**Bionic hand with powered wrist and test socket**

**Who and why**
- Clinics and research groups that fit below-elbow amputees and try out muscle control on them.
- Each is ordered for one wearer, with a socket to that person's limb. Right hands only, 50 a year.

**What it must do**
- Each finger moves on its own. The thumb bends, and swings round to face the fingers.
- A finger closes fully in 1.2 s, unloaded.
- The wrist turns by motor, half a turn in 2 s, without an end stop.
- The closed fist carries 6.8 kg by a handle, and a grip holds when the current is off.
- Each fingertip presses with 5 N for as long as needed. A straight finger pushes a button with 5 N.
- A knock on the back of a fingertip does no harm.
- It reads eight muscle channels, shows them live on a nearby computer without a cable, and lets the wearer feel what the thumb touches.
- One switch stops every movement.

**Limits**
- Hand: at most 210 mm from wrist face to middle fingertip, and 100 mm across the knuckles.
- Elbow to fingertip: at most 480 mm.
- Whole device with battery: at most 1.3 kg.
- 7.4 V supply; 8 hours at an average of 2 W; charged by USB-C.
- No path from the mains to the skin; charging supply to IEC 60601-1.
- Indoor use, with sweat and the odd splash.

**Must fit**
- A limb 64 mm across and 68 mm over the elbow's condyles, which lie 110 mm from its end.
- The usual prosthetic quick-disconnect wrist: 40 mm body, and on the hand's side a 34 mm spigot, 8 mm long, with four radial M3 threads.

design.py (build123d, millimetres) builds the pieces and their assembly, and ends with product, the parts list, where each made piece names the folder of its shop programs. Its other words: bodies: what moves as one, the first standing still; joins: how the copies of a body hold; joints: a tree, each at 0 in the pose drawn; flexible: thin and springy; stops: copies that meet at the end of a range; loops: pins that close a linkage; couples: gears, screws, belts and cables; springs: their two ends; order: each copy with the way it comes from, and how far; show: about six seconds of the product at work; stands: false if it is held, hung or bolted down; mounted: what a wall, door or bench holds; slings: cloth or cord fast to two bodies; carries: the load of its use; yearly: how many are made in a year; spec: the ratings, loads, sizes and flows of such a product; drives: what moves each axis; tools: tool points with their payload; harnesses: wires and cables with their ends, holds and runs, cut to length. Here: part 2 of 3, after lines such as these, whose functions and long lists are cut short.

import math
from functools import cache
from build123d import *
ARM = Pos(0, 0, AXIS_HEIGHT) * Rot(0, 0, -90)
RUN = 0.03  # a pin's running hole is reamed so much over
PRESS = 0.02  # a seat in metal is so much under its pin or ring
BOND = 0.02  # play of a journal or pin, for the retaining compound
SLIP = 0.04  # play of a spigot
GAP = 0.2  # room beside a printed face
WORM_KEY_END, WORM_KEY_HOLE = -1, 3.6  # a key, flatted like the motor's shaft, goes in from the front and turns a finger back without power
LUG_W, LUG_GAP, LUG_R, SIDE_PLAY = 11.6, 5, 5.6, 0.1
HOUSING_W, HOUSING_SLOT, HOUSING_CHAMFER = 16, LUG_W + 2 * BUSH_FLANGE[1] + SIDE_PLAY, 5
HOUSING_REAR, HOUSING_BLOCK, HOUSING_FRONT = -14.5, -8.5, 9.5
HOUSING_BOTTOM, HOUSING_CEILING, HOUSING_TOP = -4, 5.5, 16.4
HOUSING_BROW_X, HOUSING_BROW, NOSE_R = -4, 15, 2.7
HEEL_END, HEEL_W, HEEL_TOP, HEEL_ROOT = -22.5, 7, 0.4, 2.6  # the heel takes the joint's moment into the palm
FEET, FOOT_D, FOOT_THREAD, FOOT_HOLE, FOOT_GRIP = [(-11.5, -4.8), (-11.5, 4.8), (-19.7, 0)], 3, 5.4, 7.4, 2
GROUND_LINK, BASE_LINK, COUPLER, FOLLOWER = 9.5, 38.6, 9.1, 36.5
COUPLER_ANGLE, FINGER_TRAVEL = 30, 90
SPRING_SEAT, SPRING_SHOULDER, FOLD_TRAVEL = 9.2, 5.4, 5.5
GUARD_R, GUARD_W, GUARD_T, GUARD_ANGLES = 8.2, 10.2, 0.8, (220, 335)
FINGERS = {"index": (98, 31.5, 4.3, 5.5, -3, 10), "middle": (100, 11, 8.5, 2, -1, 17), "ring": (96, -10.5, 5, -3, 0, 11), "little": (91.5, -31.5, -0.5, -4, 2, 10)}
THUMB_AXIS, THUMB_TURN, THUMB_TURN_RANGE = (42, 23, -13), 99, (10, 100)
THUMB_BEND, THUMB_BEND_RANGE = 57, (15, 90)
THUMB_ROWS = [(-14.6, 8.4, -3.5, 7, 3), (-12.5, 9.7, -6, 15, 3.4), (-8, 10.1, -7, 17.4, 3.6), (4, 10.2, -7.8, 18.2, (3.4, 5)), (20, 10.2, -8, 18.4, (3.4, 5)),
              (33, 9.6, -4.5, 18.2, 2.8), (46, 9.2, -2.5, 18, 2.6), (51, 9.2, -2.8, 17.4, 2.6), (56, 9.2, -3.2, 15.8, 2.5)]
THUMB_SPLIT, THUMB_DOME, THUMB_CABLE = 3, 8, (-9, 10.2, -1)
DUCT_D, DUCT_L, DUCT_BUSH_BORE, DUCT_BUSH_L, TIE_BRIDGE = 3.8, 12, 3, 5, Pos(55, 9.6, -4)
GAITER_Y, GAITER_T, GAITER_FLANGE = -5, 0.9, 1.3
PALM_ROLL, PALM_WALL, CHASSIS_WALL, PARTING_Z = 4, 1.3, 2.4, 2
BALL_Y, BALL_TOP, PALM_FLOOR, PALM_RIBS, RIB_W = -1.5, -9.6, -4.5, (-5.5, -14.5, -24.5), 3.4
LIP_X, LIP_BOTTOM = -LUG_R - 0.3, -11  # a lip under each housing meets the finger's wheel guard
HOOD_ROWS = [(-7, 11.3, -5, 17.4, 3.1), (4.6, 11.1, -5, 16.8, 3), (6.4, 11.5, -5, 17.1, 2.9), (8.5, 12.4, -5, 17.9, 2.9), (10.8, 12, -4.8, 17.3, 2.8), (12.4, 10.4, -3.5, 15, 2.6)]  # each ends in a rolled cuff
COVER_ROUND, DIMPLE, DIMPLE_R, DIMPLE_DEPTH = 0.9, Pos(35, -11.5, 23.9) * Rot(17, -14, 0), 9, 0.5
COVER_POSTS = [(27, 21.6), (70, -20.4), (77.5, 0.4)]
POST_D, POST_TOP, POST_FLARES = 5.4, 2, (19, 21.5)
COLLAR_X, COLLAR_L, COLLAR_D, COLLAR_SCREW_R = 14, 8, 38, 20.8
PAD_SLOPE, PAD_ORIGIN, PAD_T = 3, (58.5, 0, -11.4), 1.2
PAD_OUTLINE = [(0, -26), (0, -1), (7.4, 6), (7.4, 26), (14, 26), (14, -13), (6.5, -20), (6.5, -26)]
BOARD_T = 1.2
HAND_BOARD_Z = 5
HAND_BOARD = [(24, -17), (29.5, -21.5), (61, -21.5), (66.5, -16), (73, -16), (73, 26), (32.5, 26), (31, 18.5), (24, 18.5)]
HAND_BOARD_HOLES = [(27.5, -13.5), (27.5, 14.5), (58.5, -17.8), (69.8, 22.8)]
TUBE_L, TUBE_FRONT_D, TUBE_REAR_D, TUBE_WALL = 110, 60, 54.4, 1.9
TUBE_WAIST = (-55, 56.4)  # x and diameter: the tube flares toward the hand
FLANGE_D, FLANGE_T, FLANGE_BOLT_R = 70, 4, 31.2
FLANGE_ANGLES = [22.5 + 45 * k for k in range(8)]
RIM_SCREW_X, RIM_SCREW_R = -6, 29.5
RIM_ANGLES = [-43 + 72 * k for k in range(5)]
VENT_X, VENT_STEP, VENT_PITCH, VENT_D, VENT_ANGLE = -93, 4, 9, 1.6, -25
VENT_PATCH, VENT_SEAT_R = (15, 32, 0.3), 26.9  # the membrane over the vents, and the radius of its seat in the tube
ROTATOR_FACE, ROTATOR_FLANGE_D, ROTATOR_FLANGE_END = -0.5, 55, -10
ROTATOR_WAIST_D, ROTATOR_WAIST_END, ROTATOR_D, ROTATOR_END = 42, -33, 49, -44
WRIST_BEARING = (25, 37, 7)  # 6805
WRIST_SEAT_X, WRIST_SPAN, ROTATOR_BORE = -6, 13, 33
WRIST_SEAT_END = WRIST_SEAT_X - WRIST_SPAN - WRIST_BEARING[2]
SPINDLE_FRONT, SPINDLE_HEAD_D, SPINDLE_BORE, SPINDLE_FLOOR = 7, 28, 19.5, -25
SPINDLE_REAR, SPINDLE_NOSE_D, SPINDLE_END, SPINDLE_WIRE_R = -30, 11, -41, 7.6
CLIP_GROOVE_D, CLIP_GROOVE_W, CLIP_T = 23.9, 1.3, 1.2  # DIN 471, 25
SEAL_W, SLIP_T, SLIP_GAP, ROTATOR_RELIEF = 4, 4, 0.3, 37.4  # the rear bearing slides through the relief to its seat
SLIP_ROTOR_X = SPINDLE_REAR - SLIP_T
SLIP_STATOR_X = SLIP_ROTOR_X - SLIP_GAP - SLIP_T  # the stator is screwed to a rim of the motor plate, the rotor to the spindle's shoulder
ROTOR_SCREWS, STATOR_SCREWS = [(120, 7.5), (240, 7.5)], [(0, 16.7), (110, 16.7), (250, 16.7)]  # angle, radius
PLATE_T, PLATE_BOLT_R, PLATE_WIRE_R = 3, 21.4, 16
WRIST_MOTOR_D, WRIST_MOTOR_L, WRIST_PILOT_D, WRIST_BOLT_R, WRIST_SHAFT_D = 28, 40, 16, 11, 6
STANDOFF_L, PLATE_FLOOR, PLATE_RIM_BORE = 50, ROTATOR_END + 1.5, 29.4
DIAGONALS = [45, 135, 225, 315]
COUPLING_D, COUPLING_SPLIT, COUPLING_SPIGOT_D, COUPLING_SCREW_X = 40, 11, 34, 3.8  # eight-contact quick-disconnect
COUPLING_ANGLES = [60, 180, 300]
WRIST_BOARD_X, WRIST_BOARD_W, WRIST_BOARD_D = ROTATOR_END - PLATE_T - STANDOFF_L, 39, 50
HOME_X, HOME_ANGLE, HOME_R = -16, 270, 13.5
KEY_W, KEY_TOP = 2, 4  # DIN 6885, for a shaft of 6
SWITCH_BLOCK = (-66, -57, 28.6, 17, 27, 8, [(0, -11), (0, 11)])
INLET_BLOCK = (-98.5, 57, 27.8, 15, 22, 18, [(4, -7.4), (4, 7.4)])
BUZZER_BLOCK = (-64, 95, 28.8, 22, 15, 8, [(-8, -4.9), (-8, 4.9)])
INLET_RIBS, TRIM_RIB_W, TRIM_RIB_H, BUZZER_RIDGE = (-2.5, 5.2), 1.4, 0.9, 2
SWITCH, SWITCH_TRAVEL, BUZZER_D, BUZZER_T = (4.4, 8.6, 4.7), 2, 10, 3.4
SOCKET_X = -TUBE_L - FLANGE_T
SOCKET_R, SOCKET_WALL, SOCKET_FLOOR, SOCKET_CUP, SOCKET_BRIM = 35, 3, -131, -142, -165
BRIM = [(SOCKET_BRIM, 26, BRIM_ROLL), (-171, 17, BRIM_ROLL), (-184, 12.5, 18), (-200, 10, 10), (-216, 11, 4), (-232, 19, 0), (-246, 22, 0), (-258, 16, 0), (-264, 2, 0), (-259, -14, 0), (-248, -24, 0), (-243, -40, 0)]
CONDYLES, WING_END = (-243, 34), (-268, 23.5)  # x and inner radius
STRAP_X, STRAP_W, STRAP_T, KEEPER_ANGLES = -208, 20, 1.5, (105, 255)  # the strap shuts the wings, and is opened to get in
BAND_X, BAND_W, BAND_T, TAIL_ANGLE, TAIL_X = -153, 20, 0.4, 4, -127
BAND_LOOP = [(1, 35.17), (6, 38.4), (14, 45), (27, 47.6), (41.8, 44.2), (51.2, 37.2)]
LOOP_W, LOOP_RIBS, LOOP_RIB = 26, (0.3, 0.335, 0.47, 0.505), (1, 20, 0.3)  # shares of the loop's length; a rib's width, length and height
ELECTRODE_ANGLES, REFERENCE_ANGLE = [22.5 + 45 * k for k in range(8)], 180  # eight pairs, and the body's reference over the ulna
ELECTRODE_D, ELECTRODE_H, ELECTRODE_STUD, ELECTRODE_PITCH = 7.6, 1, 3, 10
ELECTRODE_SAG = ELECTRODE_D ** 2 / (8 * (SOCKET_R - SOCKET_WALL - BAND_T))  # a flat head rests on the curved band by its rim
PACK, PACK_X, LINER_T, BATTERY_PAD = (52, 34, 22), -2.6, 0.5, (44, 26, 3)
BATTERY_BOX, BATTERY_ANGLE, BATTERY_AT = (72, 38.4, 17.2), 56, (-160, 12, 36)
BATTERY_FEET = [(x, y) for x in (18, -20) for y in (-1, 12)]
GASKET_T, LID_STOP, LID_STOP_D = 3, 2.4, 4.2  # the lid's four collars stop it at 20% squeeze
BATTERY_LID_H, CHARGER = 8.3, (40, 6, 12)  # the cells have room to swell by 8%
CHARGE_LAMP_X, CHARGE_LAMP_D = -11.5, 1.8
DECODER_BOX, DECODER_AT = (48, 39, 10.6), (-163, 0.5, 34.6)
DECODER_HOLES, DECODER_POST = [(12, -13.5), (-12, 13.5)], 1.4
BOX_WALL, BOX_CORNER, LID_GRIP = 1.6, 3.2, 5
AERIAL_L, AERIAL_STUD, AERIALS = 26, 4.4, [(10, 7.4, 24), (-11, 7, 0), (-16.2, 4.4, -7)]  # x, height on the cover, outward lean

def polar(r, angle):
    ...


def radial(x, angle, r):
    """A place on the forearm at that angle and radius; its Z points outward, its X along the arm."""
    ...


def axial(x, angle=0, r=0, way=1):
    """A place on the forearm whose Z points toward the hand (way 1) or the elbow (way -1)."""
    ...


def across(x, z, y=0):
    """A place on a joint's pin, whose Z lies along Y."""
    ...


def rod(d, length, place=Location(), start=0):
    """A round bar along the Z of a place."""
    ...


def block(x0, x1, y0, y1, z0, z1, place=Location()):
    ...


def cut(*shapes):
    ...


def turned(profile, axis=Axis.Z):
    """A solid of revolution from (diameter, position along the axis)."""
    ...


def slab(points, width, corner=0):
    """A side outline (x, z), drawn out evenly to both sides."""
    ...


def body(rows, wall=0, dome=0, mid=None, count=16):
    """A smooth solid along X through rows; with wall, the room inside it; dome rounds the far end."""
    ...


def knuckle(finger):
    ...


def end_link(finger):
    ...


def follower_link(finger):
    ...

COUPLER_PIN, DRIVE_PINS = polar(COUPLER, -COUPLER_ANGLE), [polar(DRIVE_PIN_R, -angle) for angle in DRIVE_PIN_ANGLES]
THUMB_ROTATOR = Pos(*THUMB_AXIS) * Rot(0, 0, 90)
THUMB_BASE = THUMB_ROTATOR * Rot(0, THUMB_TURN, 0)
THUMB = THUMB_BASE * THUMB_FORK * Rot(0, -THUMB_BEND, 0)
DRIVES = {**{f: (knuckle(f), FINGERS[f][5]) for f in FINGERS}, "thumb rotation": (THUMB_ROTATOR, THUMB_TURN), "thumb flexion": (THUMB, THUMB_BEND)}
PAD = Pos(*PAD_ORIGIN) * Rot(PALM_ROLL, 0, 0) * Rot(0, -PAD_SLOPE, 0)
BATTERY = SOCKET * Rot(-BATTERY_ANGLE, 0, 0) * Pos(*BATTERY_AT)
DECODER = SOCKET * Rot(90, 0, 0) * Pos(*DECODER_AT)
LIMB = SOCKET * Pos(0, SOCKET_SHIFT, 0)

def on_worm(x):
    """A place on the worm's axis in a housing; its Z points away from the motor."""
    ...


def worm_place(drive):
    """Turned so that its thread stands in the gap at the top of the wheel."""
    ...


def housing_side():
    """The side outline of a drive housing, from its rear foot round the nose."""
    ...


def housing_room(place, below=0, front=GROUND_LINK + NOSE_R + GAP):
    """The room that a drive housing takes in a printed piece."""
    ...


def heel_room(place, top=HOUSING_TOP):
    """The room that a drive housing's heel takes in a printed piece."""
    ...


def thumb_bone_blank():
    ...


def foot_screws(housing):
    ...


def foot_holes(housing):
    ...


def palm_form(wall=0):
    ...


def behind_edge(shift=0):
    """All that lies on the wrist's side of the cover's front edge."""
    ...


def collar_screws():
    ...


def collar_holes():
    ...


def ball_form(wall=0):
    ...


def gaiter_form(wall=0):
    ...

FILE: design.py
def gaiter_seats(skin=0):
    """The palm, the ball of the hand and the thumb, with a skin of that thickness, in the thumb base's frame."""
    root, *rows = THUMB_ROWS
    thumb = body([(root[0] - skin, *root[1:]), *rows], -skin, mid=3, count=24).moved(Rot(0, 0, 180)) if skin else thumb_bone_blank()
    return [shape.moved(THUMB_BASE.inverse()) for shape in (palm_form(-skin), ball_form(-skin), thumb.moved(THUMB))]


def gaiter_laps():
    """Where the gaiter's flanges lie on each of its seats."""
    palm, ball = [block(x, 65.4, y, 50, -30, PARTING_Z - GAP, THUMB_BASE.inverse()) for x, y in ((29.6, 9), (29.4, 6.8))]
    return [palm, ball, slab([(15, -14), (30.5, -14), (39, -3), (39, 14), (15, 14)], 38).moved(Pos(0, GAITER_Y, 0))]


@cache
def gaiter_blank():
    with BuildPart() as blank:
        add(gaiter_form())
        for seat, lap in zip(gaiter_seats(GAITER_FLANGE), gaiter_laps()):
            add(seat & lap)
    return blank.part


def make_thumb_gaiter():
    """A bellows that shuts in the thumb's two wheels and its cable; it is glued by a flat flange at each end"""
    with BuildPart() as gaiter:
        add(gaiter_blank())
        for room in (gaiter_form(GAITER_T), *gaiter_seats()):
            cut(room)
    return gaiter.part


def finger_room(finger):
    """What the palm leaves free for a finger: all in front of the housing's foot, but for the lip."""
    left, right = -20 if finger == "little" else -11.5, 20 if finger == "index" else 11.5
    side = [(HOUSING_BLOCK, 30), (HOUSING_BLOCK, HOUSING_BOTTOM), (LIP_X, HOUSING_BOTTOM), (LIP_X, LIP_BOTTOM), (HOUSING_BLOCK, LIP_BOTTOM - 1.8), (HOUSING_BLOCK, -40), (40, -40), (40, 30)]
    room = slab(side, right - left).moved(Pos(0, (left + right) / 2, 0)) + rod(2 * GUARD_R + 2.5 * GAP, HOUSING_SLOT, across(0, 0, -HOUSING_SLOT / 2))
    return room.moved(knuckle(finger))


def make_palm_chassis():
    """The palm side of the hand, with the cradles of five drives and the collar for the wrist plug"""
    collar_end = COLLAR_X + COLLAR_L
    with BuildPart() as room:
        add(palm_form(CHASSIS_WALL))
        # A thick floor, and ribs from the ball of the hand to the fingers' cradles
        cut(slab([(0, -30), (0, PALM_FLOOR), (27, PALM_FLOOR), (35, BALL_TOP), (49, BALL_TOP), (57, PALM_FLOOR), (110, PALM_FLOOR), (110, -30)], 100))
        cut(*[slab([(42.6, -12), (49.4, -5), (53, PARTING_Z), (86, PARTING_Z), (86, -12)], RIB_W).moved(Pos(0, y, 0)) for y in PALM_RIBS])
        cut(block(0, collar_end, -50, 50, -50, 50), block(HOUSING_REAR - 2, HOUSING_BLOCK, -10, 10, -20, 3, THUMB_ROTATOR))
        cut(*[block(HOUSING_REAR - 1.8, 30, -13, 13, -30, 30, knuckle(f)) for f in FINGERS])
        cut(*[rod(7.4, 40, Pos(x, y, -30)) for x, y in COVER_POSTS], *[rod(POST_D, 40, Pos(x, y, -30)) for x, y in HAND_BOARD_HOLES])
    with BuildPart() as chassis:
        add(palm_form())
        add(ball_form())
        with BuildSketch(Plane(PAD)) as land:
            Polygon(*PAD_OUTLINE[::-1], align=None)
            fillet(land.vertices(), 2)
        extrude(amount=3.5)
        cut(room.part)
        cut(block(0, 120, -50, 50, PARTING_Z, 50))
        add(rod(COLLAR_D, COLLAR_L, axial(COLLAR_X)))
        for f, (_, _, z, *_) in FINGERS.items():
            floor = PALM_FLOOR - z - 1
            add(block(HOUSING_REAR - 1.8, HOUSING_BLOCK, -9.6 + 1.4 * (f == "little"), 9.6 - 1.4 * (f == "index"), floor, -1, knuckle(f)))
            add(block(HEEL_END - 2, LIP_X, -6, 6, floor, HOUSING_BOTTOM, knuckle(f)))
        add([rod(POST_D, HAND_BOARD_Z, Pos(x, y, 0)) for x, y in HAND_BOARD_HOLES])
        for f in FINGERS:
            cut(finger_room(f), housing_room(knuckle(f)), heel_room(knuckle(f)), *foot_holes(knuckle(f)))
        # The thumb's opening, with room for its cable in front
        cut(block(HOUSING_BLOCK, 30, -9, HOUSING_W / 2 + GAP, -20, 20, THUMB_ROTATOR), tray(40, 20, 40, 5, THUMB_ROTATOR * Pos(HOUSING_BLOCK + 20, -5, -20)),
            housing_room(THUMB_ROTATOR), heel_room(THUMB_ROTATOR), *foot_holes(THUMB_ROTATOR))
        add(block(-1, 1, -4, 4, -7, 1, TIE_BRIDGE))
        cut(block(-4, 3.4, -2, 2, -2.6, -1, TIE_BRIDGE), block(1, 3.4, -2, 2, -2, 3, TIE_BRIDGE))
        cut(rod(COUPLING_SPIGOT_D + 1.5 * GAP, COLLAR_L + 1, axial(COLLAR_X - 0.5)), *collar_holes())
        cut(*[hole for x, y in COVER_POSTS for hole in (rod(2.3, 10, Pos(x, y, -5)), rod(4.6, 30, Pos(x, y, POST_TOP - 32)))])
        cut(*[room for x, y in COVER_POSTS[1:] for room in (rod(POST_D + 1, 10, Pos(x, y, POST_TOP)), block(0, 7, -2, 1.6, 0, 10, Pos(x, y, POST_TOP)))])
        cut(*[rod(3, 5, Pos(x, y, HAND_BOARD_Z - 5)) for x, y in HAND_BOARD_HOLES])
    return chassis.part


def make_back_cover():
    with BuildPart() as room:
        add(palm_form(PALM_WALL))
        cut(block(0, COLLAR_X + COLLAR_L, -50, 50, -50, 50), rod(7, 4, DIMPLE, -PALM_WALL - DIMPLE_DEPTH - GAP))
        cut(*[rod(POST_D, 40, Pos(x, y, POST_TOP + 2 * (k > 0))) for k, (x, y) in enumerate(COVER_POSTS)])
        cut(*[Solid.make_cone(POST_D / 2, POST_D / 2 + 8, 9).moved(Pos(x, y, z)) for (x, y), z in zip(COVER_POSTS[1:], POST_FLARES)])
    with BuildPart() as cover:
        add(palm_form())
        add(behind_edge(), mode=Mode.INTERSECT)
        fillet(cover.edges().filter_by(lambda edge: edge.center().X > 60), COVER_ROUND)
        cut(room.part)
        cut(block(0, 120, -50, 50, -50, PARTING_Z), Solid.make_sphere(DIMPLE_R).moved(DIMPLE * Pos(0, 0, DIMPLE_R - DIMPLE_DEPTH) * Rot(90, 0, 0)))
        cut(rod(COLLAR_D + GAP, COLLAR_L + 1, axial(COLLAR_X - 0.5)), *collar_holes())
        cut(*[rod(3, 7, Pos(x, y, POST_TOP + 2 * (k > 0))) for k, (x, y) in enumerate(COVER_POSTS)])
    return cover.part


def make_knuckle_band():
    """Four hoods over the worms; two tongues reach back to the cover's posts, which clamp them."""
    with BuildPart() as band:
        add([body(HOOD_ROWS, mid=3, count=20).moved(knuckle(f)) for f in FINGERS])
        add(palm_form(PALM_WALL - 0.3) & behind_edge(2.6) & block(80, 120, -44, 44, 4, 40))
        cut(behind_edge(GAP))
        for (x, y), end in zip(COVER_POSTS[1:], ((97.5, -22.6), (101, 0.3))):
            with BuildSketch(Plane.XY.offset(POST_TOP)):
                with Locations((x, y)):
                    Circle(POST_D / 2)
                    Circle(1.15, mode=Mode.SUBTRACT)
            extrude(amount=2)
            heading = Pos(x, y, 0) * Rot(0, 0, math.degrees(math.atan2(end[1] - y, end[0] - x)))
            add(slab([(2.9, 9), (end[0] - x - 9, 8), (end[0] - x - 4, 5), (end[0] - x, 5), (end[0] - x, 13), (end[0] - x - 6, 15.5), (2.9, 15.5)], 2.4).moved(heading))
            add(slab([(2, POST_TOP), (6.6, POST_TOP), (6.6, 10), (2.9, 10), (2.9, POST_TOP + 2), (2, POST_TOP + 2)], 2.4).moved(heading))
        for f in FINGERS:
            nose = slab([(-20, -20), (13, -20), *[(x + GAP, z + GAP) for x, z in housing_side()[4:]], (-20, 10)], 20)
            cut(housing_room(knuckle(f), 10) & nose.moved(knuckle(f)))
            cut(block(-10, GROUND_LINK + NOSE_R + GAP, -8.3, 8.3, -22, -8, knuckle(f) * Pos(0, 0, 11) * Rot(PALM_ROLL - FINGERS[f][4], 0, 0)),
                block(-10, HOUSING_FRONT + 1.6, -8.3, 8.3, -9, -0.6, knuckle(f) * Pos(0, 0, 11) * Rot(PALM_ROLL - FINGERS[f][4], 0, 0)))
            add(block(HOUSING_FRONT + 1.8, HOOD_ROWS[-1][0] - 0.1, -LUG_W / 2, LUG_W / 2, NOSE_R, HOUSING_CEILING + 1, knuckle(f)))  # an apron shuts the wheel's slot
            cut(rod(WORM_KEY_HOLE, 6, knuckle(f) * on_worm(HOUSING_FRONT)))  # lets the key into the worm
    return band.part


def make_palm_pad():
    """A ribbed grip pad"""
    with BuildPart() as pad:
        with BuildSketch() as outline:
            Polygon(*PAD_OUTLINE[::-1], align=None)
            fillet(outline.vertices(), 2)
        extrude(amount=-PAD_T)
        with BuildSketch(Plane.XY.offset(-PAD_T)):
            for x, y, length in ((2.4, -12.5, 22), (5.7, -8, 22), (9, 4, 38), (12.3, 6, 34)):
                with Locations((x, y)):
                    SlotOverall(length, 2, rotation=90)
        extrude(amount=-0.8)
    return pad.part


def make_hand_board():
    with BuildPart() as board:
        with BuildSketch():
            Polygon(*HAND_BOARD, align=None)
            with Locations(*HAND_BOARD_HOLES):
                Circle(1.1, mode=Mode.SUBTRACT)
        extrude(amount=BOARD_T)
    return board.part


# Wrist


def on_tube(fitting):
    return radial(*fitting[:3])


def block_screws(fitting, height):
    return [on_tube(fitting) * Pos(x, y, height) for x, y in fitting[6]]


def tray(length, width, height, corner, place=Location(), start=0):
    """A box with round upright edges that stands on a place."""
    with BuildPart() as part:
        with BuildSketch(Plane.XY.offset(start)):
            RectangleRounded(length, width, corner)
        extrude(amount=height)
    return part.part.moved(place)


TUBE_BLOCKS = (SWITCH_BLOCK, INLET_BLOCK, BUZZER_BLOCK)
TUBE_BORE = TUBE_REAR_D - 2 * TUBE_WALL


def vent_patch(thickness, play=0):
    """A curved patch over the vents, on its seat in the tube."""
    x, length, width = VENT_X - VENT_STEP, VENT_PATCH[0] / 2 + play, VENT_PATCH[1] / 2 + play
    inner, outer = 2 * VENT_SEAT_R, 2 * (VENT_SEAT_R + thickness)
    band = turned([(inner, x - length), (outer, x - length), (outer, x + length), (inner, x + length)], Axis.X)
    return band & block(-20, 20, -width, width, 0, 40, radial(x, VENT_ANGLE, 0))


def make_vent_membrane():
    with BuildPart() as membrane:
        add(vent_patch(VENT_PATCH[2]))
    return membrane.part


def make_wrist_tube():
    seat = ROTATOR_FLANGE_D + 1.5 * GAP
    with BuildPart() as tube:
        with BuildSketch(Plane.XY):
            with BuildLine():
                flare = ThreePointArc((-0.8, TUBE_FRONT_D / 2), (TUBE_WAIST[0], TUBE_WAIST[1] / 2), (1 - TUBE_L, TUBE_REAR_D / 2))
                Polyline(flare @ 1, (-TUBE_L, TUBE_REAR_D / 2 + 1), (-TUBE_L, FLANGE_D / 2 - 0.6), (-TUBE_L - 0.6, FLANGE_D / 2), (SOCKET_X, FLANGE_D / 2), (SOCKET_X, 0),
                         (0, 0), (0, TUBE_FRONT_D / 2 - 0.8), flare @ 0)
            make_face()
        revolve(axis=Axis.X)
        add([tray(*b[3:5], 5, 2, on_tube(b), -5) for b in TUBE_BLOCKS])
        cut(turned([(0, 0), (seat + 1, 0), (seat, -0.5), (seat, ROTATOR_FLANGE_END), (seat - 2, ROTATOR_FLANGE_END), (seat - 2, -25), (TUBE_WAIST[1] - 2 * TUBE_WALL, TUBE_WAIST[0]), (TUBE_BORE, -90), (TUBE_BORE, SOCKET_X), (0, SOCKET_X)], Axis.X))
        for angle in RIM_ANGLES:
            screw = radial(RIM_SCREW_X, angle, RIM_SCREW_R)
            cut(rod(2.8, 5, screw, -4), rod(5.2, 3, screw))
        cut(*[rod(2.9, FLANGE_T + 1, axial(SOCKET_X, angle, FLANGE_BOLT_R)) for angle in FLANGE_ANGLES])
        cut(vent_patch(3, GAP))  # the membrane's recess
        # Three staggered rows of vents over the wrist board
        cut(*[rod(VENT_D, 6, radial(VENT_X - row * VENT_STEP, VENT_ANGLE + (k + row % 2 / 2) * VENT_PITCH, 24)) for row in range(3) for k in range(-3, 4 - row % 2)])
        cut(*[rod(3, 3.6, screw, -3.6) for b in TUBE_BLOCKS for screw in block_screws(b, 0)])
        cut(tray(8, 10, 8, 2, on_tube(SWITCH_BLOCK), -7), tray(7.4, 12, 8, 3, on_tube(INLET_BLOCK) * Pos(-2.6, 0, 0), -7))
    return tube.part


def make_switch_housing():
    length, width, height, screws = SWITCH_BLOCK[3:]
    with BuildPart() as housing:
        add(tray(length, width, 3, 2))
        add(tray(length - 4, width - 10, height, 1))
        chamfer(housing.edges().group_by(Axis.Z)[-1], 0.5)
        cut(tray(SWITCH[0] + 2 * GAP, SWITCH[1] + 2 * GAP, height - 1.2, 0.1), tray(8, 10, 2.4, 2), tray(2.8, 2 + SWITCH_TRAVEL + 5 * GAP, height, 0.1))
        cut(block(-4.8, 4.8, width / 2 - 7.4, width / 2, 3, height - 1.2))  # the window in its upper end
        cut(*[rod(2.3, 3, Pos(x, y, 0)) for x, y in screws])
    return housing.part


def make_inlet_cover():
    """Covers the window where the outside leads enter the tube."""
    length, width, height, screws = INLET_BLOCK[3:]
    with BuildPart() as cover:
        Box(length, width, height, align=(Align.CENTER, Align.CENTER, Align.MIN))
        fillet(cover.edges().filter_by(Axis.X).group_by(Axis.Z)[-1], 5)
        fillet(cover.edges().group_by(Axis.X)[-1].filter_by_position(Axis.Z, 1, height), 1.5)
        add([tray(TRIM_RIB_W, 2 * TRIM_RIB_H, height - 5, 0.5, Pos(x, -width / 2, 0)) for x in INLET_RIBS])
        cut(block(-length, 1, -8.6, 8.6, 0, height - 2.4), block(0, length / 2 - BOX_WALL, -3.6, 3.6, 0, height - 2.4), block(-length, -1.5, 0, width, 0, 9))
        cut(*[hole for x, y in screws for hole in (rod(2.3, 3, Pos(x, y, 0)), rod(4.4, height, Pos(x, y, 3)))])
    return cover.part


def make_buzzer_holder():
    length, width, height, screws = BUZZER_BLOCK[3:]
    with BuildPart() as holder:
        add(tray(length, width, 3, 2))
        add(tray(length - 7, width, height, 2, Pos(3.5, 0, 0)))
        chamfer(holder.edges().group_by(Axis.Z)[-1], 0.6)
        add(slab([(0, height), (7, height), (4.2, height + BUZZER_RIDGE), (2.8, height + BUZZER_RIDGE)], 4))
        cut(rod(BUZZER_D + 2 * GAP, height - BOX_WALL, Pos(3.5, 0, 0)), block(-length, 0, -1.8, 1.8, 0, 4))
        cut(*[rod(2.3, 3, Pos(x, y, 0)) for x, y in screws])
    return holder.part


def rotator_profile():
    """The outside from the face back, then the inside from the rear forward."""
    seat, shoulder = WRIST_BEARING[1] - PRESS, WRIST_SEAT_X - WRIST_BEARING[2]
    outside = [(ROTATOR_FLANGE_D - 1, ROTATOR_FACE), (ROTATOR_FLANGE_D, ROTATOR_FACE - 0.5), (ROTATOR_FLANGE_D, ROTATOR_FLANGE_END + 0.4), (ROTATOR_FLANGE_D - 0.8, ROTATOR_FLANGE_END),
               (ROTATOR_WAIST_D, ROTATOR_FLANGE_END), (ROTATOR_WAIST_D, ROTATOR_WAIST_END), (ROTATOR_D, ROTATOR_WAIST_END), (ROTATOR_D, ROTATOR_END + 0.4), (ROTATOR_D - 0.8, ROTATOR_END)]
    inside = [(ROTATOR_RELIEF + 0.8, ROTATOR_END), (ROTATOR_RELIEF, ROTATOR_END + 0.4), (ROTATOR_RELIEF, WRIST_SEAT_END - 0.8), (seat, WRIST_SEAT_END),
              (seat, WRIST_SEAT_X - WRIST_SPAN), (ROTATOR_BORE, WRIST_SEAT_X - WRIST_SPAN),
              (ROTATOR_BORE, shoulder), (seat, shoulder), (seat, ROTATOR_FACE - 0.5), (seat + 1, ROTATOR_FACE)]
    return outside, inside


def make_rotator_housing():
    outside, inside = rotator_profile()
    with BuildPart() as housing:
        add(turned(outside + inside, Axis.X))
        for angle in RIM_ANGLES:
            mouth = radial(RIM_SCREW_X, angle, ROTATOR_FLANGE_D / 2)
            cut(rod(2.5, 6, mouth, -5.5), rod(2.05, 8, mouth, -7.5))  # M2.5
        for angle in DIAGONALS:
            mouth = axial(ROTATOR_END, angle, PLATE_BOLT_R)
            cut(rod(3, ROTATOR_WAIST_END - ROTATOR_END - 4.5, mouth), rod(2.5, 8.5, mouth))  # M3
        cut(rod(4, 8, radial(HOME_X, HOME_ANGLE, 15)))  # M4
    return housing.part


def spindle_profile():
    """The outside from the rear end forward."""
    journal = WRIST_BEARING[0] - BOND
    return [(SPINDLE_NOSE_D - 1, SPINDLE_END), (SPINDLE_NOSE_D, SPINDLE_END + 0.5), (SPINDLE_NOSE_D, SPINDLE_REAR), (journal - 1, SPINDLE_REAR), (journal, SPINDLE_REAR + 0.5),
            (journal, WRIST_SEAT_X), (SPINDLE_HEAD_D - 0.6, WRIST_SEAT_X), (SPINDLE_HEAD_D, WRIST_SEAT_X + 0.8), (SPINDLE_HEAD_D, SPINDLE_FRONT - 0.5), (SPINDLE_HEAD_D - 1, SPINDLE_FRONT)]


def make_spindle():
    with BuildPart() as spindle:
        add(turned(spindle_profile() + [(SPINDLE_BORE, SPINDLE_FRONT), (SPINDLE_BORE, SPINDLE_FLOOR), (WRIST_SHAFT_D, SPINDLE_FLOOR), (WRIST_SHAFT_D, SPINDLE_END + 0.3), (WRIST_SHAFT_D + 0.6, SPINDLE_END)], Axis.X))
        cut(turned([(CLIP_GROOVE_D, WRIST_SEAT_END), (30, WRIST_SEAT_END), (30, WRIST_SEAT_END - CLIP_GROOVE_W), (CLIP_GROOVE_D, WRIST_SEAT_END - CLIP_GROOVE_W)], Axis.X))
        cut(block(SPINDLE_END, SPINDLE_FLOOR, 0, KEY_TOP, -KEY_W / 2, KEY_W / 2))
        cut(rod(DUCT_D, SPINDLE_FLOOR - SPINDLE_REAR, axial(SPINDLE_REAR, 0, SPINDLE_WIRE_R)), rod(3.1, 2, radial(HOME_X, HOME_ANGLE, WRIST_BEARING[0] / 2 - 1.2)))
        cut(*[rod(2.5, 6, radial(COUPLING_SCREW_X, angle, 9)) for angle in COUPLING_ANGLES])  # M2.5
        cut(*[rod(2.2, SPINDLE_FLOOR - SPINDLE_REAR, axial(SPINDLE_REAR, *spot)) for spot in ROTOR_SCREWS])
    return spindle.part


def make_motor_plate():
    spigot, rear, front = ROTATOR_RELIEF - SLIP, ROTATOR_END - PLATE_T, SLIP_STATOR_X
    with BuildPart() as plate:
        add(turned([(WRIST_PILOT_D, rear), (ROTATOR_D, rear), (ROTATOR_D, ROTATOR_END), (spigot, ROTATOR_END), (spigot, front - 0.3), (spigot - 0.6, front),
                    (PLATE_RIM_BORE, front), (PLATE_RIM_BORE, PLATE_FLOOR), (WRIST_PILOT_D, PLATE_FLOOR)], Axis.X))
        cut(*[rod(2.2, front - rear, axial(rear, *spot)) for spot in STATOR_SCREWS])
        cut(*[rod(3.4, 6, axial(rear, angle, r)) for angle in DIAGONALS for r in (WRIST_BOLT_R, PLATE_BOLT_R)], rod(DUCT_D, front - rear, axial(rear, 180, PLATE_WIRE_R)))
    return plate.part


def make_wrist_motor():
    d, length = WRIST_MOTOR_D, WRIST_MOTOR_L
    with BuildPart() as motor:
        add(turned([(0, -length), (d - 4, -length), (d - 2, 1 - length), (d - 2, 5 - length), (d, 5 - length), (d, -22.4), (d - 0.8, -22), (d, -21.6), (d, 0),
                    (WRIST_PILOT_D - 0.04, 0), (WRIST_PILOT_D - 0.04, 1.6), (WRIST_PILOT_D - 0.8, 2), (0, 2)]))
        cut(rod(WRIST_SHAFT_D + 0.04, 14, start=-10), rod(14.2, 2.2, start=-10), *[rod(3, 5, Pos(*polar(WRIST_BOLT_R, angle), -5)) for angle in DIAGONALS])
    return motor.part


def make_wrist_shaft():
    with BuildPart() as shaft:
        add(turned([(0, -9.9), (14, -9.9), (14, -7.9), (WRIST_SHAFT_D - RUN, -7.9), (WRIST_SHAFT_D - RUN, 19.5), (WRIST_SHAFT_D - 1, 20), (0, 20)]))
        add(block(0.01 - KEY_W / 2, KEY_W / 2 - 0.01, 0, KEY_TOP - GAP, 7, 19))
    return shaft.part


def ring(bore, outside, width, edge=0.3):
    return turned([(bore + 2 * edge, 0), (outside - 2 * edge, 0), (outside, edge), (outside, width - edge), (outside - 2 * edge, width), (bore + 2 * edge, width), (bore, width - edge), (bore, edge)])


def slip_ring_half(bore, outside, x, screws):
    with BuildPart() as half:
        add(ring(bore, outside, SLIP_T).moved(axial(x)))
        cut(*[rod(2, SLIP_T, axial(x, *spot)) for spot in screws])  # M2
    return half.part


def make_slip_ring_rotor():
    return slip_ring_half(SPINDLE_NOSE_D + 0.06, 33, SLIP_ROTOR_X, ROTOR_SCREWS)


def make_slip_ring_stator():
    return slip_ring_half(SPINDLE_NOSE_D + 2, 37, SLIP_STATOR_X, STATOR_SCREWS)


def make_lip_seal():
    d, outside = SPINDLE_HEAD_D, WRIST_BEARING[1]
    return turned([(outside, 0), (outside, SEAL_W), (d + 1.4, SEAL_W), (d, 1.6), (d, 1), (d + 2, 0.6), (d + 2.8, SEAL_W - 1.2), (outside - 2.4, SEAL_W - 1.2), (outside - 2.4, 0)])


def make_circlip():
    inner, lug, gap = CLIP_GROOVE_D / 2, 4.4, 4.2
    with BuildPart() as clip:
        with BuildSketch():
            with Locations((0, 0.6)):
                Circle(inner + 2.4)
            with Locations((0, -7)):
                Rectangle(gap + 8, inner, align=(Align.CENTER, Align.MAX))
            Circle(inner + lug, mode=Mode.INTERSECT)
            Circle(inner, mode=Mode.SUBTRACT)
            Rectangle(gap, 20, align=(Align.CENTER, Align.MAX), mode=Mode.SUBTRACT)
            with Locations((-4.1, -13.8), (4.1, -13.8)):
                Circle(1, mode=Mode.SUBTRACT)
        extrude(amount=CLIP_T)
    return clip.part


def coupling_nose():
    """The plug's nose with its crown of dogs, which fills the receptacle."""
    with BuildPart() as nose:
        add(rod(24, 2.5, axial(COUPLING_SPLIT - 2.5)))
        add([block(COUPLING_SPLIT - 2.5, COUPLING_SPLIT, -1.5, 1.5, 11, 15, Rot(45 * k, 0, 0)) for k in range(8)])
    return nose.part


def coupling_screws():
    return [radial(COUPLING_SCREW_X, angle, COUPLING_D / 2 - 0.2) for angle in COUPLING_ANGLES]


def make_wrist_receptacle():
    with BuildPart() as receptacle:
        add(turned([(SPINDLE_HEAD_D + 0.04, 0.3), (COUPLING_D, 0.3), (COUPLING_D, 7.4), (COUPLING_D - 1.2, 8), (COUPLING_D, 8.6), (COUPLING_D, COUPLING_SPLIT - 0.5), (COUPLING_D - 1, COUPLING_SPLIT),
                    (0, COUPLING_SPLIT), (0, SPINDLE_FRONT - 6), (10, SPINDLE_FRONT - 6), (10, SPINDLE_FRONT), (SPINDLE_HEAD_D + 0.04, SPINDLE_FRONT)], Axis.X))
        cut(coupling_nose(), *[countersink(2.5, 7).moved(screw) for screw in coupling_screws()])
    return receptacle.part


def make_wrist_plug():
    end = COLLAR_X + COLLAR_L
    with BuildPart() as plug:
        add(turned([(0, COUPLING_SPLIT), (COUPLING_D, COUPLING_SPLIT), (COUPLING_D + 2, COUPLING_SPLIT + 1), (COUPLING_D + 2, COLLAR_X), (COUPLING_SPIGOT_D, COLLAR_X), (COUPLING_SPIGOT_D, end - 0.6),
                    (COUPLING_SPIGOT_D - 1.2, end), (23, end), (23, COLLAR_X - 1), (0, COLLAR_X - 1)], Axis.X))
        add(coupling_nose())
        cut(*[rod(3, 8, screw, -10.5) for screw in collar_screws()])
    return plug.part

def make_wrist_board():
    with BuildPart() as board:
        with BuildSketch():
            Rectangle(WRIST_BOARD_W, WRIST_BOARD_W)
            Circle(WRIST_BOARD_D / 2, mode=Mode.INTERSECT)
            with PolarLocations(PLATE_BOLT_R, 4, DIAGONALS[0]):
                Circle(1.6, mode=Mode.SUBTRACT)
        extrude(amount=BOARD_T)
    return board.part


def make_standoff():
    with BuildPart() as standoff:
        with BuildSketch():
            RegularPolygon(2.75, 6, major_radius=False, rotation=30)
        extrude(amount=STANDOFF_L)
        add(rod(3, 8, start=-8))
        cut(rod(3, 7, start=STANDOFF_L - 7))
    return standoff.part


def make_home_sensor():
    with BuildPart() as sensor:
        add(rod(4, 8))
        with BuildSketch(Plane.XY.offset(ROTATOR_WAIST_D / 2 - HOME_R)):
            RegularPolygon(3, 6, major_radius=False, rotation=30)
        extrude(amount=4)
    return sensor.part


def make_power_switch():
    with BuildPart() as switch:
        Box(*SWITCH, align=(Align.CENTER, Align.CENTER, Align.MAX))
        cut(block(-1.05, 1.05, -1 - SWITCH_TRAVEL / 2, 1 + SWITCH_TRAVEL / 2, -1, 0), block(-1.55, 1.55, -2.5 - SWITCH_TRAVEL / 2, 2.5 + SWITCH_TRAVEL / 2, -2.05, -0.45))
    return switch.part


def make_switch_slider():
    with BuildPart() as slider:
        add([block(-1.5, 1.5, -2.5, 2.5, -2, -0.5), block(-1, 1, -1, 1, -1, 3)])
    return slider.part


# Socket


def corners(box):
    return [(sx * (box[0] / 2 - BOX_CORNER), sy * (box[1] / 2 - BOX_CORNER)) for sx in (1, -1) for sy in (1, -1)]


def electrode_places():
    spots = [(BAND_X + side * ELECTRODE_PITCH / 2, angle) for angle in ELECTRODE_ANGLES for side in (1, -1)] + [(BAND_X, REFERENCE_ANGLE)]
    return [LIMB * radial(*spot, SOCKET_R - SOCKET_WALL - BAND_T - ELECTRODE_SAG) * Rot(180, 0, 0) for spot in spots]


CONNECTOR = LIMB * radial(TAIL_X + 4, TAIL_ANGLE, SOCKET_R + GAP)


def brim_line(y):
    """The trim line, and all that lies behind it, at one side of the socket."""
    points = [Vector(x, y, z + y * math.tan(math.radians(roll))) for x, z, roll in BRIM]
    behind = Wire.make_polygon([points[-1], (-280, y, points[-1].Z), (-280, y, 50), (SOCKET_BRIM, y, 50), points[0]], close=False)
    return Wire([Edge.make_spline(points, [Vector(0, 0, -12)] * 2, parameters=list(range(len(points))), scale=False), *behind.edges()])


def hoop(r, thickness, width):
    """A ring round the limb where the strap lies."""
    return ring(2 * r, 2 * (r + thickness), width).moved(axial(STRAP_X - width / 2))


def socket_shell():
    """The wall round the limb, with its rounded brim and the strap's two keepers."""
    waist = (STRAP_X - STRAP_W / 2 - 4, SOCKET_R - SOCKET_WALL)
    with BuildPart() as shell:
        with BuildSketch():
            with BuildLine():
                inner, outer = [Spline([(x, r + wall) for x, r in (waist, CONDYLES, WING_END)], tangents=((-1, 0), (-1, -0.5))) for wall in (0, SOCKET_WALL)]
                Polyline(inner @ 0, (SOCKET_CUP, waist[1]), (SOCKET_CUP, SOCKET_R), outer @ 0)
                Line(inner @ 1, outer @ 1)
            make_face()
        revolve(axis=Axis.X)
        cut(Solid.make_loft([brim_line(y) for y in (-40, 40)], ruled=True))
        fillet(shell.edges(Select.NEW).filter_by(lambda edge: edge.length > 2 * SOCKET_WALL), 1.2)
        keepers = hoop(SOCKET_R - 1, STRAP_T + 3.4, STRAP_W + 6) - hoop(SOCKET_R - 2, STRAP_T + 2.6, STRAP_W + 1)
        add([keepers & block(-20, 20, -3, 3, -5, 8, radial(STRAP_X, angle, SOCKET_R)) for angle in KEEPER_ANGLES])
    return shell.part


def make_socket_strap():
    """It runs through its ring on top, and back on itself."""
    with BuildPart() as strap:
        add(hoop(SOCKET_R, STRAP_T, STRAP_W))
        add(hoop(SOCKET_R + 1, 2 * STRAP_T - 1, STRAP_W) & block(-20, 20, -40, 0, 4, 50, radial(STRAP_X, 0, 0)))
        add(tray(STRAP_W + 5, 10, 2.5, 2.5, radial(STRAP_X, 0, SOCKET_R + 0.4)))
    return strap.part


def make_socket():
    d, inner, flange_end = 2 * SOCKET_R, 2 * (SOCKET_R - SOCKET_WALL), SOCKET_X - 5
    with BuildPart() as socket:
        add(socket_shell().moved(LIMB))
        add(turned([(0, flange_end), (d - 3, flange_end), (d, flange_end - 2), (d, SOCKET_CUP), (0, SOCKET_CUP)], Axis.X).moved(LIMB))
        add(turned([(0, SOCKET_X + 2), (TUBE_BORE - 1.4, SOCKET_X + 2), (TUBE_BORE - 3 * GAP, SOCKET_X + 1.5), (TUBE_BORE - 3 * GAP, SOCKET_X), (FLANGE_D - 1, SOCKET_X), (FLANGE_D, SOCKET_X - 0.5),
                    (FLANGE_D, flange_end), (0, flange_end)], Axis.X))
        # Saddles for the two housings and the band's connector
        saddles = [tray(60, 27, 10, 3, BATTERY * Pos(5, -5, 0), -10), tray(*DECODER_BOX[:2], 8, BOX_CORNER, DECODER, -8), tray(7.6, 16, 2, 1, CONNECTOR, -2),
                   *[rod(8, 15, BATTERY * Pos(x, y, -15)) for x, y in BATTERY_FEET[1::2]]]
        for saddle in saddles:
            add(saddle - rod(d - SOCKET_WALL, SOCKET_X - STRAP_X, LIMB * axial(STRAP_X)))
        add([rod(POST_D, DECODER_POST, DECODER * Pos(x, y, 0)) for x, y in DECODER_HOLES])
        # The limb's room, and the room for the leads in front of its floor
        cut(turned([(0, SOCKET_FLOOR - 2.4), (inner - 20, SOCKET_FLOOR - 2.4), (inner - 6, SOCKET_FLOOR - 5), (inner, SOCKET_CUP), (0, SOCKET_CUP)], Axis.X).moved(LIMB))
        cut(rod(TUBE_BORE - 4, 10, axial(flange_end - 1)), rod(inner - 2, flange_end - 1 - SOCKET_FLOOR, LIMB * axial(SOCKET_FLOOR)))
        cut(*[rod(3.5, 5.4, axial(SOCKET_X, angle, FLANGE_BOLT_R, -1)) for angle in FLANGE_ANGLES])
        cut(*[rod(ELECTRODE_STUD + 0.3, 3, place, -2.8) for place in electrode_places()])
        cut(*[rod(3, 4, BATTERY * Pos(x, y, -4)) for x, y in BATTERY_FEET], *[rod(3, 4, DECODER * Pos(x, y, -4)) for x, y in corners(DECODER_BOX)])
        cut(*[rod(3, 4.6, DECODER * Pos(x, y, DECODER_POST - 4.6)) for x, y in DECODER_HOLES])
        cut(rod(4.6, 10, BATTERY * Pos(32, -2, -9)), rod(5, 8, LIMB * radial(-124, -90, 29)))
    return socket.part


def make_sensor_band():
    """The ring lines the socket; its tail folds over the brim into the connector, and its free end, ribbed by spare contacts, lies on the battery lid."""
    inner, fold = SOCKET_R - SOCKET_WALL, SOCKET_BRIM - GAP
    with BuildPart() as band:
        add(turned([(2 * inner, BAND_X), (2 * inner, fold), (2 * SOCKET_R, fold), (2 * SOCKET_R, TAIL_X), (2 * (SOCKET_R + BAND_T), TAIL_X), (2 * (SOCKET_R + BAND_T), fold - BAND_T),
                    (2 * (inner - BAND_T), fold - BAND_T), (2 * (inner - BAND_T), BAND_X)], Axis.X))
        add(block(-220, 0, -8, 8, 0, 50, Rot(-TAIL_ANGLE, 0, 0)), mode=Mode.INTERSECT)
        add(turned([(2 * (inner - t), BAND_X + side * BAND_W / 2) for t, side in ((0, 1), (0, -1), (BAND_T, -1), (BAND_T, 1))], Axis.X))
        add(slab([(-5.4, -0.1), (-4.8, -0.1), (-4.2, 0.8), (-1, 0.8), (-1, 0.8 + BAND_T), (-4.5, 0.8 + BAND_T)], 9).moved(LIMB.inverse() * CONNECTOR))
        with BuildSketch(Plane.YZ.offset(fold + 2)):
            with BuildLine():
                path = Spline(BAND_LOOP, mode=Mode.PRIVATE)
                sides = [Spline([path @ (k / 10) + (path % (k / 10)).cross(Vector(0, 0, side * BAND_T / 2)) for k in range(11)]) for side in (1, -1)]
                for end in (0, 1):
                    Line(sides[0] @ end, sides[1] @ end)
            make_face()
        extrude(amount=-LOOP_W)
        for share in LOOP_RIBS:
            here, heading = path @ share, path % share
            add(tray(*LOOP_RIB[:2], LOOP_RIB[2] + BAND_T / 2, 0.4, Pos(fold + 2 - LOOP_W / 2, here.X, here.Y) * Rot(math.degrees(math.atan2(heading.Y, heading.X)), 0, 90)))
        cut(*[rod(ELECTRODE_STUD + GAP, 3, LIMB.inverse() * place, -2) for place in electrode_places()])
    return band.part


def make_band_connector():
    with BuildPart() as connector:
        add(tray(8, 15, 4.6, 0.8))
        chamfer(connector.edges().group_by(Axis.Z)[-1], 0.5)
        cut(block(-5, -0.9, -4.6, 4.6, 0.78, 0.82 + BAND_T), *[block(1.5, 5, y - 0.5, y + 0.5, 3, 6) for y in (-4.5, -1.5, 1.5, 4.5)])
        add(tray(2.4, 11.4, 0.8, 0.6, Pos(2, 0, 4.6)))  # the latch bar
    return connector.part


def electrode_profile():
    """From the middle of the dome to the end of the stud."""
    return [(0, ELECTRODE_H), (3, ELECTRODE_H), (5.6, ELECTRODE_H - 0.2), (ELECTRODE_D, 0.3), (ELECTRODE_D, 0), (ELECTRODE_STUD, 0), (ELECTRODE_STUD, -2.3), (ELECTRODE_STUD - 0.6, -2.6), (0, -2.6)]


def make_electrode():
    with BuildPart() as electrode:
        add(turned(electrode_profile()))
    return electrode.part


def box_room(box, height, start, boss=2.8):
    """The inside of a housing, less the bosses in its corners."""
    with BuildPart() as room:
        with BuildSketch(Plane.XY.offset(start)):
            Rectangle(box[0] - 2 * BOX_WALL, box[1] - 2 * BOX_WALL)
            with Locations(*[(x + math.copysign(2, x), y + math.copysign(2, y)) for x, y in corners(box)]):
                RectangleRounded(4 + 2 * boss, 4 + 2 * boss, boss, mode=Mode.SUBTRACT)
        extrude(amount=height)
    return room.part


def make_battery_box():
    length, width, height = BATTERY_BOX
    with BuildPart() as box:
        add(tray(length, width, height, BOX_CORNER))
        cut(box_room(BATTERY_BOX, height, BOX_WALL))
        cut(*[rod(3, 6, Pos(x, y, height - 6)) for x, y in corners(BATTERY_BOX)], *[countersink(2, 3).moved(Pos(x, y, BOX_WALL)) for x, y in BATTERY_FEET])
        cut(rod(4.6, 3, Pos(32, -2, -1)), block(23.2, 30, -width, 2 - width / 2, 2.7, 14))
        add(block(0, 2, 11, width / 2, 0, 10, Pos(PACK_X + PACK[0] / 2 + 2 * GAP, 0, 0)))  # keeps the pack off its plug
    return box.part


def make_battery_gasket():
    with BuildPart() as gasket:
        add(tray(BATTERY_BOX[0] + 1, BATTERY_BOX[1] + 1, GASKET_T, BOX_CORNER + 0.5))
        cut(box_room(BATTERY_BOX, GASKET_T, 0, 3.8), *[rod(LID_STOP_D + GAP, GASKET_T, Pos(x, y, 0)) for x, y in corners(BATTERY_BOX)])
    return gasket.part


def make_battery_lid():
    with BuildPart() as lid:
        add(tray(*BATTERY_BOX[:2], BATTERY_LID_H, BOX_CORNER))
        fillet(lid.edges().group_by(Axis.Z)[-1], 2.4)
        cut(box_room(BATTERY_BOX, BATTERY_LID_H - BOX_WALL, 0, 3.6))
        for x, y in corners(BATTERY_BOX):
            add(rod(LID_STOP_D, LID_STOP, Pos(x, y, -LID_STOP)))
            cut(rod(2.3, LID_GRIP, Pos(x, y, -LID_STOP)), tray(8.2, 8.2, BATTERY_LID_H, 2.1, Pos(x + math.copysign(2, x), y + math.copysign(2, y), LID_GRIP - LID_STOP)))
    return lid.part


def make_battery_pack():
    with BuildPart() as pack:
        Box(*PACK, align=(Align.CENTER, Align.CENTER, Align.MIN))
        fillet(pack.edges().filter_by(Axis.X), 2)
    return pack.part


def make_battery_pad():
    """Foam under the lid, squeezed by a quarter: it holds the pack, which lifts out."""
    return tray(*BATTERY_PAD, 2)


def make_cell_liner():
    return tray(*PACK[:2], LINER_T, 2)


def make_charger():
    with BuildPart() as charger:
        Box(*CHARGER, align=(Align.MAX, Align.MAX, Align.CENTER))
        fillet(charger.edges().filter_by(Axis.X).group_by(Axis.Y)[0], 2)
        with BuildSketch(Plane.YZ):
            with Locations((-CHARGER[1] / 2, 0)):
                SlotOverall(8.4, 2.6, rotation=90)  # USB-C receptacle
        extrude(amount=-6.2, mode=Mode.SUBTRACT)
        add(dowel(CHARGE_LAMP_D, 2).moved(Pos(CHARGE_LAMP_X, -CHARGER[1] / 2, CHARGER[2] / 2 - 1)))
    return charger.part


def aerial_places():
    return [Pos(x, DECODER_BOX[1] / 2 + 1, z) * Rot(lean - 90, 0, 0) for x, z, lean in AERIALS]


def make_decoder_cover():
    length, width, height = DECODER_BOX
    with BuildPart() as cover:
        add(tray(length, width, height, BOX_CORNER))
        fillet(cover.edges().group_by(Axis.Z)[-1], 0.8)
        add([rod(5, 2.2, place, -2.2) for place in aerial_places()])
        cut(box_room(DECODER_BOX, height - BOX_WALL, 0), block(length / 2 - 3, length, -3.6, 3.6, 0, 6.2))
        cut(*[hole for x, y in corners(DECODER_BOX) for hole in (rod(2.3, 8, Pos(x, y, 0)), rod(4.2, 8, Pos(x, y, LID_GRIP)))])
        cut(*[rod(3.3, 6, place, -5) for place in aerial_places()])
    return cover.part


def decoder_outline():
    x, y, notch = DECODER_BOX[0] / 2 - 2.4, DECODER_BOX[1] / 2 - 2.4, 4.4
    return [(x, y - notch), (x - notch, y - notch), (x - notch, y), (notch - x, y), (notch - x, y - notch), (-x, y - notch),
            (-x, notch - y), (notch - x, notch - y), (notch - x, -y), (x - notch, -y), (x - notch, notch - y), (x, notch - y)]


def make_decoder_board():
    with BuildPart() as board:
        with BuildSketch() as outline:
            Polygon(*decoder_outline(), align=None)
            fillet(outline.vertices(), 1)
            with Locations(*DECODER_HOLES):
                Circle(1.1, mode=Mode.SUBTRACT)
        extrude(amount=BOARD_T)
    return board.part


def make_aerial():
    return turned([(0, -AERIAL_STUD), (3, -AERIAL_STUD), (3, 0), (4, 0), (4, 4), (3, 6), (2.4, AERIAL_L - 1), (1.2, AERIAL_L), (0, AERIAL_L)])


# Standard parts


def countersink(d, depth):
    return turned([(0, 0.4), (2.24 * d, 0.4), (2.24 * d, 0), (d + 0.3, 0.15 - 0.62 * d), (d + 0.3, -depth), (0, -depth)])


def screw(kind, d, length):
    head = {2: 3.8, 2.5: 4.5, 3: 5.5}[d]
    top, key, profile = {"cap": (d, 0.8 * d, [(head - 0.3, d), (head, d - 0.2), (head, 0), (d, 0)]),
                         "button": (0.55 * d, d - 1, [(0.86 * d, 0.55 * d), (1.53 * d, 0.37 * d), (1.9 * d, 0.1 * d), (1.9 * d, 0), (d, 0)]),
                         "sunk": (0, 0.6 * d, [(2.24 * d, 0), (d, -0.62 * d)])}[kind]
    with BuildPart() as part:
        add(turned([(0, top), *profile, (d, 0.12 * d - length), (0.76 * d, -length), (0, -length)]))
        with BuildSketch(Plane.XY.offset(top)):
            RegularPolygon(key / 2, 6, major_radius=False)
        extrude(amount=-0.4 * d, mode=Mode.SUBTRACT)
    return part.part


def dowel(d, length):
    return turned([(0, 0), (0.8 * d, 0), (d, 0.1 * d), (d, length - 0.1 * d), (0.8 * d, length), (0, length)])


def insert(d, length):
    return turned([(d, 0), (d + 1, 0), (d + 1, -length), (d, -length)])


def bearing(bore, outside, width):
    """Inner and outer ring."""
    split = bore + 0.32 * (outside - bore)
    return ring(bore, split, width), ring(split + 0.1, outside, width)


# Copies, bodies and joints


def at(place, *point):
    """A point of a place in the product's frame."""
    return [round(v, 3) for v in (ARM * place * Pos(*(point or (0, 0, 0)))).position]


def way(place, *direction):
    return [round(v, 5) for v in (ARM * place * Pos(*(direction or (0, 0, 1)))).position - (ARM * place).position]


def copies(piece, *numbers):
    return [f"{piece}-{n}" for n in numbers]


def each(number, *pieces):
    return [f"{piece}-{number}" for piece in pieces]


HERE = Location()
NUMBER = {drive: k + 1 for k, drive in enumerate(DRIVES)}
THUMB_ASIDE = {"thumb rotation": -80, "thumb flexion": -25}  # out of the fingers' way
WRIST_MOTOR = axial(ROTATOR_END - PLATE_T)
WRIST_BOARD = axial(WRIST_BOARD_X, way=-1)
HOME = radial(HOME_X, HOME_ANGLE, HOME_R)
SWITCH_PLACE = on_tube(SWITCH_BLOCK) * Pos(0, 0, SWITCH_BLOCK[5] - 1.2)
CHARGER_PLACE = BATTERY * Pos(34, -BATTERY_BOX[1] / 2, 8.4)
CABLE_BUSHES = [THUMB * Pos(*THUMB_CABLE) * Rot(0, -90, 0), axial(SPINDLE_REAR, 0, SPINDLE_WIRE_R), *[axial(SLIP_STATOR_X - k * DUCT_BUSH_L, 180, PLATE_WIRE_R) for k in (2, 1)]]
FOOT_SCREWS = [place for housing, _ in DRIVES.values() for place in foot_screws(housing)]
# M2 screws into heat-set inserts: the insert's mouth, the copy that holds it, and the thickness under the screw's head
INSERTS = {"Board screw": [(Pos(x, y, HAND_BOARD_Z), "Palm chassis-1", BOARD_T) for x, y in HAND_BOARD_HOLES] + [(DECODER * Pos(x, y, DECODER_POST), "Socket-1", BOARD_T) for x, y in DECODER_HOLES],
           "Cover screw": [(Pos(x, y, POST_TOP + 2 * (k > 0)) * Rot(180, 0, 0), "Back cover-1", 2 + 2 * (k > 0)) for k, (x, y) in enumerate(COVER_POSTS)],
           "Block screw": [(place, "Wrist tube-1", 3) for b in TUBE_BLOCKS for place in block_screws(b, 0)],
           "Box screw": [(BATTERY * Pos(x, y, 0), "Socket-1", BOX_WALL) for x, y in BATTERY_FEET],
           "Lid screw": [(BATTERY * Pos(x, y, BATTERY_BOX[2]), "Battery box-1", LID_GRIP) for x, y in corners(BATTERY_BOX)] + [(DECODER * Pos(x, y, 0), "Socket-1", LID_GRIP) for x, y in corners(DECODER_BOX)]}
ALL_INSERTS = [entry for entries in INSERTS.values() for entry in entries]
SCREWS = {**{name: [place * Pos(0, 0, grip) for place, _, grip in entries] for name, entries in INSERTS.items()},
          "Foot screw": FOOT_SCREWS, "Collar screw": collar_screws(), "Coupling screw": coupling_screws(),
          "Rim screw": [radial(RIM_SCREW_X, angle, RIM_SCREW_R) for angle in RIM_ANGLES],
          "Flange screw": [axial(-TUBE_L, angle, FLANGE_BOLT_R) for angle in FLANGE_ANGLES],
          "Motor screw": [axial(PLATE_FLOOR, angle, WRIST_BOLT_R) for angle in DIAGONALS],
          "Rotor screw": [axial(SPINDLE_FLOOR, *spot) for spot in ROTOR_SCREWS], "Stator screw": [axial(ROTATOR_END - PLATE_T, *spot, -1) for spot in STATOR_SCREWS],
          "Standoff screw": [axial(WRIST_BOARD_X - BOARD_T, angle, PLATE_BOLT_R, -1) for angle in DIAGONALS]}


def end_pieces(finger):
    return each(1, "Short finger bone", "Short finger skin") if finger == "little" else each(NUMBER[finger], "Finger end bone", "Finger end skin")


def feet(n):
    return range(len(FEET) * (n - 1) + 1, len(FEET) * n + 1)


def drive_case(n):
    return each(n, "Drive housing", "Gear motor", "Front bush", "Worm shim", "Rear bush", "Knuckle pin") + copies("Foot screw", *feet(n))


def drive_wheel(n):
    return each(n, "Worm wheel") + copies("Drive pin", 2 * n - 1, 2 * n) + copies("Pivot bush", 2 * n - 1, 2 * n)


def middle_bushes(n):
    return copies("Pivot bush", 2 * (len(DRIVES) + n) - 1, 2 * (len(DRIVES) + n))


def inserts_in(holder):
    return [(f"Insert M2-{k + 1}", place) for k, (place, name, _) in enumerate(ALL_INSERTS) if name == holder]


def link_of(drive):
    return f"Finger base bone-{NUMBER[drive]}" if drive in FINGERS else "Thumb base-1"


def all_bodies():
    bodies = {"socket": ["Socket-1"], "switch": ["Switch slider-1"],
              "hand": each(1, "Spindle", "Circlip", "Home magnet", "Slip ring rotor", "Wrist motor shaft", "Wrist receptacle", "Wrist plug", "Palm chassis", "Back cover", "Knuckle band", "Palm pad", "Hand board")
              + copies("Wrist bearing inner ring", 1, 2) + ["Cable bush-2"] + copies("Coupling screw", 1, 2, 3) + copies("Collar screw", 1, 2, 3, 4) + copies("Cover screw", 1, 2, 3) + copies("Board screw", 1, 2, 3, 4)
              + copies("Rotor screw", 1, 2) + copies("Ground pin", *range(1, 6)) + [c for n in range(1, 6) for c in drive_case(n)] + [c for c, _ in inserts_in("Palm chassis-1") + inserts_in("Back cover-1")],
              "thumb base": each(1, "Thumb base", "Thumb gaiter") + drive_wheel(5) + drive_wheel(6),  # the gaiter lies round the base, between its two glued ends
              "thumb": each(1, "Thumb bone", "Thumb skin", "Touch sensor", "Cable bush", "Thumb cap", "Cap pin") + drive_case(6)}
    for f in FINGERS:
        n = NUMBER[f]
        bodies[f"{f} base"] = each(n, "Finger base bone", "Finger base skin", "Middle pin", "Wheel guard") + drive_wheel(n)
        bodies[f"{f} end"] = end_pieces(f) + each(n, "Coupler pin") + middle_bushes(n)
        bodies[f"{f} slider"] = each(n, "Follower slider", "Follower spring")
        bodies[f"{f} follower"] = each(n, "Follower")
    for drive, n in NUMBER.items():
        bodies[f"{drive} worm"] = each(n, "Worm", "Motor shaft")
    return bodies


def hinge(name, on, moves, place, axis, span=None):
    return {"name": name, "type": "hinge", "on": on, "moves": moves, "at": at(place), "axis": way(place, *axis), **({"range": span} if span else {})}


def all_joints():
    joints = [hinge("wrist", "socket", "hand", Pos(HOME_X, 0, 0), (1, 0, 0)),
              hinge("thumb rotation", "hand", "thumb base", THUMB_ROTATOR, (0, 1, 0), [a - THUMB_TURN for a in THUMB_TURN_RANGE]),
              hinge("thumb flexion", "thumb base", "thumb", THUMB, (0, -1, 0), [a - THUMB_BEND for a in THUMB_BEND_RANGE])]
    for f, (*_, flexion) in FINGERS.items():
        joints += [{**hinge(f, "hand", f"{f} base", knuckle(f), (0, 1, 0), [-flexion, FINGER_TRAVEL - flexion]), "after": {f"{f} fold": 0, **THUMB_ASIDE}},
                   hinge(f"{f} middle joint", f"{f} base", f"{f} end", end_link(f), (0, 1, 0)),
                   hinge(f"{f} coupler", f"{f} end", f"{f} slider", end_link(f) * across(*COUPLER_PIN), (0, 0, 1)),
                   {**hinge(f"{f} fold", f"{f} slider", f"{f} follower", follower_link(f) * Pos(FOLLOWER, 0, 0), (1, 0, 0), [0, FOLD_TRAVEL]), "type": "slide", "after": {f: 0, **THUMB_ASIDE}}]
    joints += [hinge(f"{d} worm", "thumb" if d == "thumb flexion" else "hand", f"{d} worm", worm_place(d), (0, 0, 1)) for d in DRIVES]
    return joints + [{"name": "power switch", "type": "slide", "on": "socket", "moves": "switch", "at": at(SWITCH_PLACE), "axis": way(SWITCH_PLACE, 0, 1, 0), "range": [-SWITCH_TRAVEL, 0],
                      "holds_by": ["Power switch-1", "Switch slider-1"]}]
